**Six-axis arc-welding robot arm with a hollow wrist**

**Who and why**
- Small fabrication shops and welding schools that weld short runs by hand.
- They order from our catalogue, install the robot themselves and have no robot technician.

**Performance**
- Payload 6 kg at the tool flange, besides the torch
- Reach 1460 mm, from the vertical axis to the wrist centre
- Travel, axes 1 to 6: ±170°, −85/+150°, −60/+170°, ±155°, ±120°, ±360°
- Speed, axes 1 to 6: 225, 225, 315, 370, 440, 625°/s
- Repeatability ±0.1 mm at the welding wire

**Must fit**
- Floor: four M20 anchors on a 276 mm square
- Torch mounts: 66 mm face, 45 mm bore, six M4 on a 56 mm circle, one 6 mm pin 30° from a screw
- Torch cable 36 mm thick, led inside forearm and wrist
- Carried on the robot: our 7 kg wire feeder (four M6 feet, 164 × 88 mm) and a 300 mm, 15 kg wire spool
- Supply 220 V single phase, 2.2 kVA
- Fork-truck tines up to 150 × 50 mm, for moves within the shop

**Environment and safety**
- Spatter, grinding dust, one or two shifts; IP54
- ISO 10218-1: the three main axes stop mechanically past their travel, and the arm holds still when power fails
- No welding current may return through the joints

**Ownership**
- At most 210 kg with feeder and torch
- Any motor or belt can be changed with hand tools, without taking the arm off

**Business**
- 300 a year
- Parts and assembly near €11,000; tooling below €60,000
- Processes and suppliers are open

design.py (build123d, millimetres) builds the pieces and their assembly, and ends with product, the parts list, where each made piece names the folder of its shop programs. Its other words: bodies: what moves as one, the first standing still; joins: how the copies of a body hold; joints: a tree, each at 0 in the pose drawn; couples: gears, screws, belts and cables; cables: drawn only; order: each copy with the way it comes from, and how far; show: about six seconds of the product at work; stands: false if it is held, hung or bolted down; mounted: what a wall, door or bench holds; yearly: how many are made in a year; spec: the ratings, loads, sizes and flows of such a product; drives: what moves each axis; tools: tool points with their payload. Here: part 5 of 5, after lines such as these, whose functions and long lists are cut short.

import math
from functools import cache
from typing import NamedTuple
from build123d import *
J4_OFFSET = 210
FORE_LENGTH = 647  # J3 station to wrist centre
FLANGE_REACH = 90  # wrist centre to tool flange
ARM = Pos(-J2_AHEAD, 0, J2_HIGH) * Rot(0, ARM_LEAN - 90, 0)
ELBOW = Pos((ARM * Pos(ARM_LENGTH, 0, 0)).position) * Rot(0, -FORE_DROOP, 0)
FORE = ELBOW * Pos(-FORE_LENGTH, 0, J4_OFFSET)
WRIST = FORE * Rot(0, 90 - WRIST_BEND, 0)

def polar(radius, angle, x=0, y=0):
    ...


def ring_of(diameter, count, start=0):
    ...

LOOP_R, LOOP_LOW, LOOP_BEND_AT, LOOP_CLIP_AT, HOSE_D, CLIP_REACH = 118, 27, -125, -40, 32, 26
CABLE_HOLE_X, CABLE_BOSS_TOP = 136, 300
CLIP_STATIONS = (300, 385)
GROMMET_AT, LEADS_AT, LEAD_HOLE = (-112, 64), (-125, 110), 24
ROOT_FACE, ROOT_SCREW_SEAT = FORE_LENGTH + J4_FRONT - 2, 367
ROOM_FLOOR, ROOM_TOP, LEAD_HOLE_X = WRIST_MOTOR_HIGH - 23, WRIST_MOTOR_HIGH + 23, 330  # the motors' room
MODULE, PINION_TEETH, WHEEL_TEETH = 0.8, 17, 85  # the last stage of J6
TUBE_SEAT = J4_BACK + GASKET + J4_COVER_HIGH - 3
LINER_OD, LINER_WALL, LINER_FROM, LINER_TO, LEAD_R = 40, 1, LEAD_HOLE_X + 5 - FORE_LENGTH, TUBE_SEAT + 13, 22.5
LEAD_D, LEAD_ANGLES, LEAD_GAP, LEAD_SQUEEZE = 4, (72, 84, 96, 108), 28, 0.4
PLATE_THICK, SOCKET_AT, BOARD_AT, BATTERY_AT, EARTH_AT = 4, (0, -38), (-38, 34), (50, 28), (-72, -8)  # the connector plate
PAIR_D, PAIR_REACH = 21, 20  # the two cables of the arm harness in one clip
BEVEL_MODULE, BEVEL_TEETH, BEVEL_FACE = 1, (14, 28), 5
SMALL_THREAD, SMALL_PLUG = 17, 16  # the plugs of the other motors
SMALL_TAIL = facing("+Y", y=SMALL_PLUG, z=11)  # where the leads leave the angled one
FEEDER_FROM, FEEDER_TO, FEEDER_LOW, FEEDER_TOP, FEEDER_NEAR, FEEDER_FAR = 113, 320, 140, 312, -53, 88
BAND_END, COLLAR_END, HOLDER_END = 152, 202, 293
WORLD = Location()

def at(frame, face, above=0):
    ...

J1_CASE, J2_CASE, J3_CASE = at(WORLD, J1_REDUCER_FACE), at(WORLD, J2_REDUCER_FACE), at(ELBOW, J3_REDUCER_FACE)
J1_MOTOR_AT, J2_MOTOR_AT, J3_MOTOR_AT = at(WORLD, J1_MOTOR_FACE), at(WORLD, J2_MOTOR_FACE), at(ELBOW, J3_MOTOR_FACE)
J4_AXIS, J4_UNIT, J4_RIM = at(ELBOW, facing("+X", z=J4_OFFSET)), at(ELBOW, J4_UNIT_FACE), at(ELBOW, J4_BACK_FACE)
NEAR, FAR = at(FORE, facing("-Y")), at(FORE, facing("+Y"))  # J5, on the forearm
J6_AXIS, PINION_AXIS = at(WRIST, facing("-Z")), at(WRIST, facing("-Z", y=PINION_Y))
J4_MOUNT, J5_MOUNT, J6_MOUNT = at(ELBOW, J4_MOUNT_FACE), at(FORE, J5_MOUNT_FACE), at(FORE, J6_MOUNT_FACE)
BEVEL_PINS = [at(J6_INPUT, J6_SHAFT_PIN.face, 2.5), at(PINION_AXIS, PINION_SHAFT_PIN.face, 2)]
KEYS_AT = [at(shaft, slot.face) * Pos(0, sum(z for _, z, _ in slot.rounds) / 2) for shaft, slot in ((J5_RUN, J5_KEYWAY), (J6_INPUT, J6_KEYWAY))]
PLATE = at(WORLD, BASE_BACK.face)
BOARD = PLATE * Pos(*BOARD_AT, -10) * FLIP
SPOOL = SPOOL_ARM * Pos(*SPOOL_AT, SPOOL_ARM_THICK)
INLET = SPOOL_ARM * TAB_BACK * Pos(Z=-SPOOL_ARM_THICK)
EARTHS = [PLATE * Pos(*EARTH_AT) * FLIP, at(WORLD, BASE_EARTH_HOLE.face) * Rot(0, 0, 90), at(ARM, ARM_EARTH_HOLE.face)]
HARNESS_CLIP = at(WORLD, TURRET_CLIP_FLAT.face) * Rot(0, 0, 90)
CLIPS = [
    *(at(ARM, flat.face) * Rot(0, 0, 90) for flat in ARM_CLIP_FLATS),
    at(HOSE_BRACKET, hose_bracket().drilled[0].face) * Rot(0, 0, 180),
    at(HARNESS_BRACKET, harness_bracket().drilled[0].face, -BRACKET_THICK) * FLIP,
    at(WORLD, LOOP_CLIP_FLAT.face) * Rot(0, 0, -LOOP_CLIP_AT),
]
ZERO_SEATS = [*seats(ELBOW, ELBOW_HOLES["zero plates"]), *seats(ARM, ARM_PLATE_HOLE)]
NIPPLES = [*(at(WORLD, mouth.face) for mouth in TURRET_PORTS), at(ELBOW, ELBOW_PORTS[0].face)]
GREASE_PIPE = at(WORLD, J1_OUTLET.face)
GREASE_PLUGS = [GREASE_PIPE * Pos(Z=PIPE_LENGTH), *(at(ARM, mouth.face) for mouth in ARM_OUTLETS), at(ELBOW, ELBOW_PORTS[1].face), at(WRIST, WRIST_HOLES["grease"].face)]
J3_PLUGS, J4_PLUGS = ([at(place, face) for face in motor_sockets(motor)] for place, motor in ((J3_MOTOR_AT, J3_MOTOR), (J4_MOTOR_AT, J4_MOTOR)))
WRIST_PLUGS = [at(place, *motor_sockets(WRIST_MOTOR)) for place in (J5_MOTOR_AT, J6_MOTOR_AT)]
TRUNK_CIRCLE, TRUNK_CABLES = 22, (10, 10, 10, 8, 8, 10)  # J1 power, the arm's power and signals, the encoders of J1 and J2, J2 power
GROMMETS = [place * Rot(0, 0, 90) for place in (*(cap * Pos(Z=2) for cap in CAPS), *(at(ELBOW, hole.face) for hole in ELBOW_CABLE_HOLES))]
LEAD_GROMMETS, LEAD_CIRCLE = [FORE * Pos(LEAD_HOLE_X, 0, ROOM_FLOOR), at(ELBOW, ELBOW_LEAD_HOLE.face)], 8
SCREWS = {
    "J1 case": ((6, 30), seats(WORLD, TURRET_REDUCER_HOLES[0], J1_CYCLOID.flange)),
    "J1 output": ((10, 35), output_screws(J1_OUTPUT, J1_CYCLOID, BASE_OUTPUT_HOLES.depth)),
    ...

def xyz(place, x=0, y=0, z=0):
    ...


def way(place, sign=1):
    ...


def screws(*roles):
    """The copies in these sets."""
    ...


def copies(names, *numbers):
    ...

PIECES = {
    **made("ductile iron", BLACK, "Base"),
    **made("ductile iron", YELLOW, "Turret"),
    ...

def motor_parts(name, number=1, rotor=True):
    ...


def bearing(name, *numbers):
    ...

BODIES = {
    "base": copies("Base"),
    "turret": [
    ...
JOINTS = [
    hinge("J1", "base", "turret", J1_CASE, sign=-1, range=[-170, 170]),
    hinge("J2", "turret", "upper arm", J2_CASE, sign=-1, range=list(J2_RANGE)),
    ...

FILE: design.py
COUPLES = [
    {"follows": "J1 rotor", "drive": "J1", "ratio": -81, "between": copies("Main input gear, Main reducer carrier"), "unit": True},
    {"follows": "J2 rotor", "drive": "J2", "ratio": 81, "between": copies("J2 input gear, J2 reducer carrier"), "unit": True},
    {"follows": "J3 rotor", "drive": "J3", "ratio": -323 / 3, "between": copies("J3 input gear, J3 reducer carrier"), "unit": True},
    {"follows": "J4 input", "drive": "J4", "ratio": -50, "between": copies("J4 reducer input, J4 reducer output"), "unit": True},
    {"follows": "J4 rotor", "drive": "J4 input", "between": copies("J4 pulley, J4 driven pulley"), "belt": "J4 belt-1"},
    {"follows": "J5 input", "drive": "J5", "ratio": -80, "between": copies("Wave generator, Flexspline"), "unit": True},
    {"follows": "J5 rotor", "drive": "J5 input", "between": copies("J5 pulley", 1, 2), "belt": "J5 belt-1"},
    {"follows": "J6 pinion", "drive": "J6", "ratio": -WHEEL_TEETH / PINION_TEETH, "between": copies("Pinion shaft, Gear hub")},
    {"follows": "J6 input", "drive": "J6 pinion", "ratio": -BEVEL_TEETH[1] / BEVEL_TEETH[0], "between": copies("Bevel pinion, Bevel wheel")},
    {"follows": "J6 rotor", "drive": "J6 input", "between": copies("J6 motor pulley, J6 pulley"), "belt": "J6 belt-1"},
]
# Rated: the motor's torque times the ratio, times 0.85 (cycloidal), 0.67 (belt and strain wave) or 0.8 (belt and gears); on J1, the reducer's own rating.
# Peak: the same from the motor's peak, or less where the driver's limit guards the gearing.
DRIVES = [
    {"joint": joint, "by": copies(f"{motor} stator, {motor} rotor", number), "rated": rated, "peak": peak, "speed": speed, "brake": True, **({"with": "J5"} if joint == "J6" else {})}
    for joint, motor, number, rated, peak, speed in (
        ("J1", "Main motor", 1, 412, 1029, 225), ("J2", "Main motor", 2, 657, 1400, 225), ("J3", "J3 motor", 1, 218, 612, 315),
        ("J4", "J4 motor", 1, 38, 92, 370), ("J5", "Wrist motor", 1, 17, 43, 440), ("J6", "Wrist motor", 2, 10, 18, 625))
]
# The outer rings of the ball bearings go in against their shoulders with retaining compound; grommets, seals and caps are drawn as squeezed
PRESSED = [
    ("Stop sleeve-1", "Stop pin-1"), ("Main input seal-1", "Turret-1"), ("Main input seal-2", "Turret-1"), ("J3 input seal-1", "Elbow housing-1"),
    ("Turret grommet-1", "Turret-1"), ("Grommet-1", "Arm cap-1"), ("Grommet-2", "Arm cap-2"), ("Grommet-3", "Elbow housing-1"), ("Grommet-4", "Elbow housing-1"), ("Lead grommet-1", "Forearm-1"),
    ("Lead grommet-2", "Elbow housing-1"), ("Pipe grommet-1", "Base-1"), ("Shoulder cap-1", "Turret-1"), ("Liner bush-1", "Forearm-1"), ("J4 driven pulley-1", "J4 drive tube-1"),
    *zip(copies("Joint dowel", 1, 2, 3), copies("Main reducer carrier, J2 reducer carrier, J3 reducer carrier")),
    ("J4 bearing inner-1", "J4 drive tube-1"), ("J4 bearing outer-1", "Elbow housing-1"), ("Wrist seal-1", "Forearm-1"), ("Crossed roller inner-1", "J5 hub-1"), ("Support bearing inner-1", "Trunnion-1"),
    *((f"Generator bearing outer-{n}", "J5 cap-1") for n in (1, 2)), *((f"Shaft bearing outer-{n}", "Trunnion-1") for n in (1, 2)), *((f"Pinion bearing outer-{n}", "Eccentric sleeve-1") for n in (1, 2, 3)),
    *((dowel, "J5 hub-1") for dowel in copies("Ear dowel, Flexspline dowel", 1, 2)), *((dowel, "Forearm-1") for dowel in copies("Ring dowel", 1, 2)), ("J4 dowel-1", "J4 hub-1"),
    ("Bevel pinion-1", "J6 shaft-1"), ("Bevel wheel-1", "Pinion shaft-1"), ("Pinion pin-1", "J6 shaft-1"), ("Wheel pin-1", "Pinion shaft-1"), ("End cap-1", "Wrist housing-1"), ("Hub seal-1", "Wrist housing-1"), ("Wrist seal-2", "J6 retainer-1"), ("Dowel-1", "Tool flange-1"),
]
GLUED = [("Rim seal-1", "Base-1"), ("Guard band-1", "Guard disc-1"), ("Feeder window-1", "Feeder door-1"), ("J4 gasket-1", "J4 cover-1"), ("Cover gasket-1", "J5 cover-1"), ("Cover gasket-2", "J6 cover-1")]
WELDED = [("Pocket neck-1", "Fork pocket-1"), ("Pocket neck-2", "Fork pocket-2"), ("Liner flange-1", "Cable liner-1")]


def put(names, place=None, travel=0, sign=1):
    """These copies come along the z of the place."""
    return {"put": copies(names) if isinstance(names, str) else names, **({"from": way(place, sign), "travel": travel} if travel else {})}


def tighten(role, travel=0):
    size, places = SCREWS[role]
    return put(screws(role), places[0], travel or size[1] + 10)


def tighten_each(role, travel=0):
    """Screws that point different ways."""
    size, places = SCREWS[role]
    return [put([name], place, travel or size[1] + 10) for name, place in zip(screws(role), places)]


def group(name, *steps):
    return {"group": name, "steps": list(steps)}


def reducer_steps(joint, name, case, pilot_ring, face_ring):
    return [
        group(f"{joint} reducer", put(f"{name} case, {name} carrier"), put([pilot_ring], case, 30, -1), put([f"Joint dowel-{joint[1]}"], case, 15)),
        put(f"@{joint} reducer", case, 60), tighten(f"{joint} case"), put([face_ring], case, 15)]


def motor_steps(joint, name, number, gear, place, seal):
    return [
        put([seal], place, 60),
        group(f"{joint} motor", put(motor_parts(name, number)), put(gear, place, 70, -1), put([f"Bonded seal-{joint[1]}"], place, 70, -1), tighten(f"{joint} gear", 90)),
        put(f"@{joint} motor", place, 220), tighten(f"{joint} motor", 190)]


def fit(name, places, *numbers, travel=15):
    """These copies of a piece, each along the z of its own place."""
    return [put([f"{name}-{n}"], places[n - 1], travel) for n in numbers]


def earth_steps(number, role, travel):
    return [*fit("Earth washer", EARTHS, number, travel=travel), *fit("Earth terminal", EARTHS, number, travel=travel), tighten(role, travel + 10)]


def cover_steps(joint, gasket, place):
    return [group(f"{joint} cover", put(f"{joint} cover"), put([gasket], place, 10, -1)), put(f"@{joint} cover", place, 30), tighten(f"{joint} cover", 50)]


def wrist_motor_steps(joint, number, mount, wheel):
    return [
        group(f"{joint} motor", put(motor_parts("Wrist motor", number)), put(copies("Wrist motor mount", number), mount, 30), tighten(f"{joint} motor", 120), put([wheel], mount, 20), *tighten_each(f"{joint} pulley", 20)),
        put(f"@{joint} motor", mount, 130), {"put": copies(f"{joint} belt"), "in_place": "wound"}, tighten(f"{joint} mount"), put(f"{joint} plug", WRIST_PLUGS[number - 1], 6)]


# Each endless belt is laid over its pulleys with the motor slid in, and tensioned before the mount is tightened: "wound"
ORDER = [
    put("Base"), put("Rim seal", WORLD, 10), put("Pipe grommet", GREASE_PIPE, 15), put("Grease pipe", GREASE_PIPE, 140), *fit("Grease plug", GREASE_PLUGS, 1), *earth_steps(2, "base earth", 20),
    put("Cable tray", WORLD, 75), tighten("tray"),
    group(
        "turret", put("Turret"), *reducer_steps("J1", "Main reducer", J1_CASE, "Ring 130-1", "Ring 64-1"), put("Shoulder cap", J2_MOTOR_AT, 25), put("Turret grommet", WORLD, 20), *fit("Hose clip", CLIPS, 5), tighten("loop clip"),
        group("stop", put("Stop pin"), put("Stop sleeve", WORLD, 40, -1)), put("@stop", J1_CASE, 35), put("Stop washer", WORLD, 5), tighten("stop pin", 22)),
    put("@turret", WORLD, 80), tighten("J1 output", 210),
    *reducer_steps("J2", "J2 reducer", J2_CASE, "Ring 157-1", "Ring 74-1"),
    *motor_steps("J1", "Main motor", 1, "Main input gear", J1_MOTOR_AT, "Main input seal-1"), *motor_steps("J2", "Main motor", 2, "J2 input gear", J2_MOTOR_AT, "Main input seal-2"),
    put(copies("Encoder plug", 1, 2), PLATE, 12), put(copies("Power plug", 1, 2), PLATE, 12), *fit("Grease nipple", NIPPLES, 1, 2), put("Harness clip", WORLD, 15), tighten("turret clip"),
    put(copies("Buffer", 1, 2), J2_CASE, 40), *tighten_each("J2 stops", 55),
    group("arm", put("Upper arm"), *fit("Grease plug", GREASE_PLUGS, 2, 3), *fit("Zero plate", ZERO_SEATS, 3), tighten("J2 zero plate"), *earth_steps(3, "arm earth", 60)),
    put("@arm", J2_CASE, 80), put("J2 pressure ring", J2_CASE, 60), tighten("J2 output", 90),
    group(
        "elbow", put("Elbow housing"), *reducer_steps("J3", "J3 reducer", J3_CASE, "Ring 107-1", "Ring 50-1"), *motor_steps("J3", "J3 motor", 1, "J3 input gear", J3_MOTOR_AT, "J3 input seal-1"),
        put(copies("Buffer", 3, 4), J3_CASE, 40), *tighten_each("J3 stops", 55), *fit("Grease nipple", NIPPLES, 3), *fit("Grease plug", GREASE_PLUGS, 4), put(copies("Zero plate", 1, 2), J3_MOTOR_AT, 10), tighten("zero plates"),
        *fit("Grommet", GROMMETS, 3, 4), *fit("Lead grommet", LEAD_GROMMETS, 2),
        group("J4 reducer", put("J4 reducer housing, J4 reducer output, J4 reducer input"), put("J4 drive tube", J4_AXIS, 20), tighten("drive tube", 140)),
        put("@J4 reducer", J4_UNIT, 210), tighten("J4 housing", 60), put(bearing("J4 crossed roller"), J4_UNIT, 35), put("J4 retainer", J4_UNIT, 20), tighten("J4 retainer"),
        group("J4 hub", put("J4 hub"), put("J4 dowel", J4_AXIS, 15)), put("@J4 hub", J4_UNIT, 35), tighten("J4 hub", 45), put(bearing("J4 bearing"), J4_AXIS, 50), put("J4 driven pulley", J4_AXIS, 25),
        put("J4 motor mount", J4_AXIS, 30), put(motor_parts("J4 motor"), J4_UNIT, 70), tighten("J4 motor", 140), put("J4 pulley", J4_AXIS, 25), *tighten_each("J4 pulley", 25),
        {"put": copies("J4 belt"), "in_place": "wound"}, tighten("J4 mount", 30), *cover_steps("J4", "J4 gasket-1", J4_AXIS), put(copies("Small power plug, Small encoder plug", 1, 2), ELBOW, 10, -1)),
    put("@elbow", J3_MOTOR_AT, 80), put("J3 pressure ring", J3_CASE, 65), tighten("J3 output", 90),
    put(copies("Arm cap", 1, 2), J2_CASE, 10), tighten("arm caps"), put(copies("Grommet", 1, 2), J2_CASE, 15),
    put("Forearm", J4_UNIT, 40), tighten("root", 60), put("Liner bush", J4_UNIT, 60), put("Lead grommet", FORE, 12), put("Guide tube", J4_AXIS, 220),
    group("liner", put("Cable liner"), put("Liner flange", J4_AXIS, 10)), put("@liner", J4_AXIS, 270), tighten("guide tube"), put("Lead clamp", ELBOW, 15), tighten("lead clamp"),
    group(
        "wrist", put("Wrist housing"),
        group(
            "pinion", put("Eccentric sleeve"), put(bearing("Pinion bearing", 3), J6_AXIS, 35, -1), put(bearing("Pinion bearing", 2), J6_AXIS, 30, -1), put(["Bearing spacer-2"], J6_AXIS, 25, -1),
            put(bearing("Pinion bearing", 1), J6_AXIS, 15, -1), put("Pinion shaft", J6_AXIS, 50), put("Bevel wheel", J6_AXIS, 25, -1), put("Wheel pin", BEVEL_PINS[1], 25), put("Sleeve shim", J6_AXIS, 45)),
        put("@pinion", J6_AXIS, 90, -1), put("End cap", J6_AXIS, 10, -1), put("Hub seal", J6_AXIS, 45), group("gear", put("Gear hub"), put("Cable bush", J6_AXIS, 40)), put("@gear", J6_AXIS, 50), put(bearing("Crossed roller", 2), J6_AXIS, 25),
        put("J6 retainer", J6_AXIS, 20), tighten("J6 retainer"), put(["Wrist seal-2"], J6_AXIS, 10), put("Tool flange", J6_AXIS, 25), tighten("tool flange", 35), tighten("sleeve"), *fit("Grease plug", GREASE_PLUGS, 5)),
    put("@wrist", J6_AXIS, 130),
    put("Wrist seal", NEAR, 50),
    group(
        "hub", put("J5 hub"), put(copies("Ear dowel", 1, 2), FAR, 15), put(copies("Flexspline dowel", 1, 2), NEAR, 20),
        put(bearing("Crossed roller", 1), NEAR, 15), put("J5 clamp ring", NEAR, 10), tighten("J5 clamp")),
    put("@hub", NEAR, 60), tighten("J5 hub", 65), put("Flexspline", NEAR, 45), tighten("flexspline", 55),
    put(copies("Ring dowel", 1, 2), NEAR, 35), put("Spline ring", NEAR, 35), tighten("spline ring", 35), put("Circular spline", NEAR, 25),
    group(
        "generator", put("J5 shaft"), put("Wave generator", FAR, 15), put("Washer", FAR, 10), tighten("generator end"), *tighten_each("wave generator"),
        group("cap", put("J5 cap"), put(bearing("Generator bearing", 1), FAR, 20), put(bearing("Generator bearing", 2), NEAR, 15)), put("@cap", NEAR, 40), *fit("Key", KEYS_AT, 1)),
    put("@generator", NEAR, 30), tighten("J5 cap"), put(["J5 pulley-2"], NEAR, 20), *tighten_each("J5 wheel", 25), *wrist_motor_steps("J5", 1, J5_MOUNT, "J5 pulley-1"),
    group(
        "trunnion", put("Trunnion"),
        group(
            "J6 input", put("J6 shaft"), put("Bevel pinion", NEAR, 15), put("Pinion pin", BEVEL_PINS[0], 15),
            put(bearing("Shaft bearing", 1), FAR, 45), put("Bearing spacer", FAR, 40), put(bearing("Shaft bearing", 2), FAR, 25), *fit("Key", KEYS_AT, 2)),
        put("Bearing shim", NEAR, 35), put("@J6 input", NEAR, 50), put(bearing("Support bearing"), FAR, 40)),
    put("@trunnion", FAR, 40), tighten("trunnion", 35), put("Support ring", FAR, 30), tighten("support ring", 30),
    put("J6 pulley", FAR, 20), *tighten_each("J6 wheel", 45), *wrist_motor_steps("J6", 2, J6_MOUNT, "J6 motor pulley-1"),
    *cover_steps("J5", "Cover gasket-1", NEAR), *cover_steps("J6", "Cover gasket-2", FAR),
    group(
        "plate", put("Connector plate"), put("Base socket", PLATE, 30), tighten("socket", 40), put(copies("Standoff", 1, 2, 3, 4), BOARD, 25),
        put("Battery board", BOARD, 20), tighten("board"), put("Battery box", BOARD, 25), tighten("battery", 30), *earth_steps(1, "earth", 10),
        put("Harness bracket", BOARD, 25), tighten("harness bracket", 60), put(["Hose clip-4"], CLIPS[3], 15), tighten("harness clip")),
    put("@plate", PLATE, 70), tighten("connector plate"),  # the plate is bedded on sealant, and comes off with the cells on it
    put("Dowel", J6_AXIS, 15), put("Insulating disc", J6_AXIS, 30), put("Torch adapter", J6_AXIS, 25), put(copies("Insulating bush", *range(1, 7)), J6_AXIS, 20), tighten("adapter", 30),
    put("Collision mount, Mount collar, Torch neck, Torch nozzle", J6_AXIS, 20), tighten("torch"),
    group(
        "feeder", put("Feeder plate"), put("Hose bracket", ELBOW, 15, -1), tighten("hose bracket"), put(["Hose clip-3"], CLIPS[2], 15), tighten("elbow clip"), put("Feeder rail", ELBOW, 15), tighten("feeder rail", 45),
        put("Feeder case, Feeder door, Feeder rolls, Feeder outlet", ELBOW, 45), tighten("feeder"), put("Feeder window", NEAR, 10), put("Feeder latch", NEAR, 15), put("Feeder plug", J4_UNIT, 15)),
    put("@feeder", J4_AXIS, 150), put(copies("Plate washer", 1, 2, 3, 4), ELBOW, 10), tighten("feeder plate", 40), put(copies("Hose clip", 1, 2), J2_CASE, 15), tighten("arm clips", 40),
    put("Spool bracket", WORLD, 15), tighten("spool bracket"), put("Spool arm", SPOOL, 15), tighten("spool arm"), put(copies("Arm nut", 1, 2, 3, 4), SPOOL, 15, -1),
    group("guard", put("Guard disc"), put("Guard band", SPOOL, 15)), put("@guard", SPOOL, 15), put(copies("Washer", 2, 3), SPOOL, 10), tighten("guard"), put("Guard washer", SPOOL, 15), put("Spool spindle, Spool collar, Spool drum", SPOOL, 130), put("Nut", SPOOL, 25, -1),
    put("Inlet block", INLET, 15, -1), tighten("inlet"), put("Wire inlet", INLET, 45), put(["Nut-2"], INLET, 30, -1),
    group("pocket", put("Fork pocket"), put("Pocket neck", WORLD, 20)), put("@pocket", WORLD, 20), tighten("fork pocket"),
    group("far pocket", put(["Fork pocket-2"]), put(["Pocket neck-2"], WORLD, 20)), put("@far pocket", WORLD, 20), tighten("far pocket"),
]


def cable(d, finish, *legs):
    """Legs: (body, frame, points). At each point the cable runs along the arc through its neighbours."""
    spots = [(body, Vector(xyz(frame, *point))) for body, frame, *points in legs for point in points]
    runs = [b - a for (_, a), (_, b) in zip(spots, spots[1:])]
    inner = [(a / a.length**2 + b / b.length**2).normalized() for a, b in zip(runs, runs[1:])]
    ways = [runs[0].normalized(), *inner, runs[-1].normalized()]
    return {"d": d, "finish": finish, "through": [[body, list(p), [round(v, 4) for v in w]] for (body, p), w in zip(spots, ways)]}


def bundled(middle, across, offset):
    """The legs of a cable that keeps its place (x, y) in a bundle. Middle: (body, point) along the bundle; across: its x at the first."""
    points, legs = [Vector(point) for _, point in middle], []
    for k, (body, _) in enumerate(middle):
        run = (points[min(k + 1, len(points) - 1)] - points[max(k - 1, 0)]).normalized()
        section = Plane(points[k], across - run * across.dot(run), run)
        across = section.x_dir
        legs.append((body, section.location, offset))
    return legs


def j1_loop():
    """From the socket along the floor, round the bend, through the turret's clip and up through its grommet."""
    high = xyz(CLIPS[4], CLIP_REACH, 0, HOSE_D / 2 + 2)[2]
    radius = (high - LOOP_LOW) / 2
    bend = [(*polar(LOOP_R, LOOP_BEND_AT + math.degrees(along / LOOP_R)), z) for along, z in (polar(radius, angle, 0, LOOP_LOW + radius) for angle in range(270, 89, -30))]
    lower = [(253, 0, 52), (236, 0, 52), (214, 0, 52), (160, -16, 42), *((*polar(LOOP_R, angle), LOOP_LOW + rise) for angle, rise in ((-38, 4), (-66, 0), (-96, 0)))]
    upper = [*((*polar(LOOP_R, LOOP_CLIP_AT + angle), high) for angle in (-56, -28, -5, 5)), (122, -36, 213), (CABLE_HOLE_X - 1, -7, 242), *((CABLE_HOLE_X, 0, z) for z in (272, 290, 304, 312))]
    return [*(("base", point) for point in lower + bend[:4]), *(("turret", point) for point in bend[4:] + upper)]


def trunk(number, *onward):
    """One of the six cables that lie in a bundle from the socket to the turret; each goes on unbroken."""
    middle, loose, tight = j1_loop()[::-1], *(ring_of(circle, len(TRUNK_CABLES))[number] for circle in (TRUNK_CIRCLE, TRUNK_CIRCLE - 2))
    legs = [(body, place, loose if k < 4 else tight) for k, (body, place, _) in enumerate(bundled(middle, Vector(1, 0, 0), ()))]
    return cable(TRUNK_CABLES[number], RUBBER, *((body, place, (x, -y)) for body, place, (x, y) in legs[::-1]), *onward)


def service_loop(joint, aside=0):
    """From the grommet of an arm's cap outward."""
    frame, onward, points = SERVICE_LOOPS[joint]
    middle = [("upper arm" if k < 2 else onward, xyz(frame, *point)) for k, point in enumerate(points)]
    return bundled(middle, Plane(ARM).z_dir, (aside, 0))


def arm_harness(number, side):
    """Low over the turret, under the sweep of the upper arm; into the arm on J2, out of it on J3, and into the elbow."""
    z = 5.5 * side
    x, y, high = xyz(HARNESS_CLIP, PAIR_REACH, 0, PAIR_D / 2 + 2)
    return trunk(
        number, ("turret", WORLD, (CABLE_HOLE_X + z, 19, 333), (128 + z, 60, 338), (98 + 0.8 * z, 122 + 0.6 * z, 302), (x + 12, y + z, high), (x - 12, y + z, high)), *service_loop("J2", z)[::-1],
        ("upper arm", ARM, (0, 154, z), (0, 143, z), (7, 128, z), (26, 120, z), (60, 121, z), (120, 121, z), (260, 150, z), (400, 152, z), (490, 141, z), (560, 137, z), (589, 141, z), (600, 159, z), (600, 170, z)),
        *service_loop("J3", z), ("elbow", ELBOW, *((GROMMET_AT[0], y, GROMMET_AT[1] + z) for y in (70, 58, 30))))


def into(body, plug, aside=0):
    """The last leg of a lead, into a small plug."""
    return body, plug, (aside, 0, SMALL_PLUG + 7), (aside, 0, SMALL_PLUG)


def band(length, d, finish, around, k):
    """A tie or collar round a cable, at its point k."""
    body, point, along = around["through"][k]
    return cable(d, finish, (body, WORLD, *(tuple(Vector(point) + Vector(along) * length * side) for side in (-0.5, 0.5))))


def elbow_lead(side, sleeve, ties, plugs, *bends):
    """Through the elbow's near grommet, in a grey sleeve with cable ties, and on to the motor's two plugs."""
    x, z = GROMMET_AT
    grey = cable(24, "#9a9cab fabric", ("elbow", ELBOW, *sleeve))
    return [
        cable(10, RUBBER, ("elbow", ELBOW, *((x, y, z + 5.5 * side) for y in (30, -30, -52, -62)), sleeve[0])), grey, *(band(4, 26, "black plastic", grey, k) for k in ties),
        *(cable(6, RUBBER, ("elbow", ELBOW, sleeve[-1], bend), into("elbow", plug)) for plug, bend in zip(plugs, bends))]


def wrist_lead(number, plug, *end):
    """Out of the elbow's far side, through J4 outside the liner, in a bow that gives it slack for the turn, and up to a motor in the forearm."""
    place, (a, b) = LEAD_ANGLES[number], ring_of(LEAD_CIRCLE, 4, 45)[number]
    y, z = polar(LEAD_R, place)
    first, last = TUBE_SEAT + 1, ROOT_FACE - FORE_LENGTH - 2
    bow = [(*polar(LEAD_R, place + 80 * math.sin(math.pi * k / 12) ** 2), first + (last - first) * k / 12) for k in range(13)]
    return cable(
        LEAD_D, RUBBER, ("elbow", ELBOW, (GROMMET_AT[0] + a, 30, GROMMET_AT[1] - 2 * b), (-118 + a, 8 + b, 87)), ("elbow", LEAD_GROMMETS[1], *((a, b, h) for h in (-26, -10, 4, 10))),
        ("elbow", ELBOW, (-104 + a, 92 + a, 126 - b), (-50, 90 + a, 170 - b), (-6, 64 + y, 212 - b), (y, 22 + y, 234), (LINER_TO + 16, y, J4_OFFSET + z)),
        ("elbow", J4_AXIS, *((*polar((LINER_OD + LEAD_D) / 2, place), TUBE_SEAT + h) for h in (16, 10, 6)), *bow[:7]), ("forearm", J4_AXIS, *bow[7:]),
        ("forearm", FORE, (ROOT_SCREW_SEAT - 3, y, z), (LEAD_HOLE_X + a + 15, y, z), (LEAD_HOLE_X + a + 4.4, (y + b) / 2, z + 4.4)), ("forearm", LEAD_GROMMETS[0], *((a, b, h) for h in (-5, 0, 4))),
        ("forearm", FORE, *((x + a, y, z) for x, y, z in end)), into("forearm", plug, math.copysign(2.2, a) * (-1 if b > 0 else 1)))


RUBBER, EARTH_CORE = "black rubber", "#9acd32 plastic"
PACK_END = (77, 34, -78)  # above the elbow's clip the welding pack parts into current, gas and control
# At either cap the arm harness lies in one open turn, in a sleeve. Its 730 mm between grips take the joint's 118 degrees each way mostly by bending;
# all as twist, they would be 162 degrees a metre, of the 180 that the cable bears.
SERVICE_LOOPS = {
    "J2": (ARM, "turret", [(0, 166, 0), (-2, 210, -16), (14, 238, -38), (70, 258, -44), (112, 234, 0), (72, 190, 50), (2, 188, 42), (-38, 194, 2), (-44, 200, -66), (2, 192, -138), (56, 170, -180)]),
    "J3": (ELBOW, "elbow", [(0, 182, 0), (-14, 230, -14), (-22, 260, -56), (16, 266, -118), (102, 238, -102), (98, 218, 4), (22, 220, 48), (-48, 200, 60), (-94, 152, 66), (-110, 104, 65)]),
}
# Rails, all from the control cabinet through the base socket (250 V):
#   six drivers on 220 V, 2.2 kVA: J1 and J2 10 A (16 and 21 A at their peaks) on contacts of 40 A; J3 4.6 A (13 A) and J4 1.6 A (4 A) on contacts of 16 A; J5 and J6 1 A (2.5 A) on contacts of 10 A;
#   the cabinet holds the breaker, each driver guards its motor against overload and heat, and the stop chain cuts them all;
#   24 V, 3 A for the six brakes, each on a relay; 5 V, 1 A for the six encoders; 3.6 V from the battery box, by the board and its fuse, when the cabinet is off.
# Each motor has a power lead (phases, earth, brake) and an encoder lead, which run without a splice from the socket to its keyed plugs.
# Those of J3 to J6 share the two sheaths of the arm harness, which end inside the elbow; all grommets are slit, and all their holes pass a plug.
# Earth goes from the socket to a screw of its own on the plate, the base and the upper arm; each motor earths its link through the bare face that it is screwed to.
# The welding pack comes from the welding source: 250 A, gas, and 24 V for the feeder with the collision switch.
CABLES = [
    trunk(0, ("turret", WORLD, (149, -12, 345), (156, -62, 376), (156, -102, 402), (154, -106, 440), (152, -76, 456), (152, -40, 456))),
    trunk(3, ("turret", WORLD, (123, -6, 345), (116, -70, 400), (112, -108, 452), (112, -74, 487), (112, -40, 487))),
    trunk(5, ("turret", WORLD, (140, -24, 342), (116, -80, 352), (64, -134, 322), (-4, -184, 312), (-28, -194, 345), (-28, -194, 370))),
    trunk(4, ("turret", WORLD, (126, -22, 334), (94, -80, 328), (45, -170, 303), (-38, -215, 308), (-68, -225, 345), (-68, -225, 370))),
    arm_harness(1, 1), arm_harness(2, -1),
    cable(HOSE_D, "black fabric", *((body, WORLD, point) for body, point in j1_loop()[1:-4])),
    *(cable(23, "black fabric", *service_loop(joint)) for joint in SERVICE_LOOPS),
    cable(4, RUBBER, ("base", PLATE, (*BATTERY_AT, -19), (BATTERY_AT[0] - 4, 30, -34), (0, 34, -42), (-10, 34, -30), (-10, 34, -12))),
    cable(5, RUBBER, ("base", PLATE, (-38, 14, -12), (-38, 10, -32), (-38, -14, -46), (-38, -36, -32), (-38, -38, -15))),
    cable(2.4, EARTH_CORE, ("base", PLATE, (EARTH_AT[0] + 11, EARTH_AT[1], -2.5), (-52, -8, -5), (-45, -12, -20), (-48, -26, -28), (-48, -38, -22), (-48, -38, -14))),
    cable(2.4, EARTH_CORE, ("base", EARTHS[1], (11, 0, 2.5), (22, 0, 2)), ("base", PLATE, (64, -22, -22), (54, -30, -32), (48, -38, -24), (48, -38, -14))),
    cable(2.4, EARTH_CORE, ("upper arm", EARTHS[2], (11, 0, 2.5), (18, 0, 3.5)), ("upper arm", ARM, (30, 112, 0), (46, 118, 3), (60, 121, 5.5))),
    *elbow_lead(1, [(-116, -82, 62), (-150, -125, 30), (-182, -175, 50), (-166, -180, 96), (-164, -168, 113), (-164, -156, 124)], (4,), J4_PLUGS, (-172, -141, 138), (-198, -142, 134)),
    *elbow_lead(-1, [(-110, -82, 48), (-111, -96, 28), (-112, -112, 0), (-115, -128, -70), (-72, -136, -118), (-24, -138, -120), (-12, -143, -111), (-4, -148, -100)], (1, 6), J3_PLUGS, (0, -146, -84), (0, -170, -88)),
    *(wrist_lead(number, at(WRIST_PLUGS[1], SMALL_TAIL, -SMALL_PLUG), (LEAD_HOLE_X, 7, 60)) for number in (0, 1)),
    *(wrist_lead(number, WRIST_PLUGS[0], (LEAD_HOLE_X, -9, 60), (326, -30, 65), (314, -48, 65)) for number in (2, 3)),
    cable(  # torch cable
        36, RUBBER, ("elbow", ELBOW, (FEEDER_FROM - 28, 0, J4_OFFSET), (-30, 0, J4_OFFSET), (-200, 0, J4_OFFSET)), ("forearm", FORE, (375, 0, 0), (335, 0, 0), (315, 0, -1), (225, 0, -22)),
        ("wrist", WRIST, (40, 0, 40), (1, 0, -36)), ("flange", WRIST, (0, 0, -100), (0, 0, -COLLAR_END))),
    *(cable(d, finish, ("elbow", J4_AXIS, (0, 0, FEEDER_FROM - start), (0, 0, FEEDER_FROM - end))) for d, finish, start, end in ((41, "black plastic", 28, 78), (39, "zinc steel", 78, 90))),  # its end sleeve and clamp band

    cable(  # welding pack
        HOSE_D, "black fabric", ("base", WORLD, (-212, -5, 55), (-290, 52, 98), (-372, 20, 85), (-392, -85, 50), (-355, -165, 24), (-290, -210, 17), (-230, -208, 46)),
        ("base", WORLD, (-238, -165, 112), (-258, -110, 172), (-244, -10, 186), (-255, 110, 130), (-325, 225, 55), (-345, 340, 70), (-265, 395, 118), (-160, 345, 120)),
        ("turret", WORLD, (-100, 305, 230), (-40, 290, 400)), ("upper arm", ARM, (CLIP_STATIONS[0], 200, -1), (CLIP_STATIONS[1], 200, -1), (CLIP_STATIONS[1] + 16, 200, -2), (471, 232, -28), (505, 310, -79)),
        ("elbow", ELBOW, (-52, 393, -140), (-15, 450, -211), (18, 426, -298), (39, 334, -319), (44, 241, -285), (46, 152, -239), (59, 71, -183), (73, 40, -134), (77, 34, -96), PACK_END)),
    cable(10, "grey rubber", ("base", WORLD, (-212, -5, 55), (-205, -70, 40), (-270, -140, 52), (-350, -135, 72), (-365, -60, 108), (-315, -25, 110), (-262, -70, 60), (-310, -90, 20))),
    cable(12, RUBBER, ("elbow", ELBOW, PACK_END, (96, 40, -54), (116, 52, 0), (114, 66, 48), (80, 88, 92), (25, 70, 135), (22, 22, 166), (60, 0, 174), (95, 0, 174))),
    cable(8, RUBBER, ("elbow", ELBOW, PACK_END, (98, 46, -56), (120, 62, 0), (116, 78, 48), (88, 100, 94), (40, 90, 170), (28, 60, 228), (50, 46, 250), (75, 46, 250))),
    cable(9, RUBBER, ("elbow", ELBOW, PACK_END, (100, 50, -60), (124, 70, 0), (120, 90, 48), (84, 110, 100), (14, 104, 168), (-12, 78, 245), (22, 68, 280), (53, 68, 280))),
    # The wire conduit is 2.5 m long between its two rigid fittings, with its stepped kink guards, and bends to R 100
    cable(26, RUBBER, ("elbow", ELBOW, (FEEDER_TO + 28, 0, J4_OFFSET), (380, 0, 211), (412, 0, 211))),
    cable(21, RUBBER, ("elbow", ELBOW, (412, 0, 211), (474, 0, 199), (555, 12, 162))),
    cable(
        11, RUBBER, ("elbow", ELBOW, (555, 12, 162), (588, 36, 133), (628, 109, 77)),
        ("turret", WORLD, (989, 311, 1017), (1090, 467, 939), (1155, 584, 793), (1155, 607, 646), (1117, 547, 516), (1070, 423, 450)),
        ("turret", WORLD, (1025, 279, 450), (944, 54, 527), (841, -144, 643), (757, -249, 711), (685, -309, 747), (640, -330, 750))),
    cable(21, RUBBER, ("turret", WORLD, (640, -330, 750), (590, -340, 732), (508, -339, 682))),
    cable(26, RUBBER, ("turret", WORLD, (508, -339, 682)), ("turret", INLET, (0, 0, 60), (0, 0, 16))),
]

product = {
    "name": "Six-axis hollow-wrist welding robot, 6 kg, 1460 mm",
    "yearly": 300,
    "pieces": PIECES,
    "bodies": BODIES,
    "joins": [*([a, b, "press"] for a, b in PRESSED), *([a, b, "glue"] for a, b in GLUED), *([a, b, "weld"] for a, b in WELDED)],
    "joints": JOINTS,
    "couples": COUPLES,
    "drives": DRIVES,
    "tools": [{"on": "Tool flange-1", "at": xyz(J6_AXIS, z=FLANGE_REACH), "payload_kg": 6}],
    "cables": CABLES,
    "order": ORDER,
    "show": [
        {"move": {"J2": 60, "J3": -70, "J5": 5}, "seconds": 1.5},
        {"move": {"J1": -30, "J2": 90, "J3": -75, "J4": 25, "J5": -20, "J6": -100}, "seconds": 1.2},
        {"move": {"J1": 30, "J4": -25, "J6": 100}, "seconds": 2.2, "steady": True},
        {"move": {"J1": 0, "J2": 56, "J3": -125, "J4": 0, "J5": -60, "J6": 0}, "seconds": 1.2},
    ],
    "stands": False,
    "mounted": ["Base-1"],
    "spec": {
        "grams": 195000,
        "volts": 220, "watts": 2200, "ip": 54,
        "flows": [{"of": "grease", "bar": 0.3, "in": xyz(nipple, z=-12), "out": xyz(plug, z=-12), "bore": 6} for nipple, plug in zip(NIPPLES, GREASE_PLUGS)],
    },
}
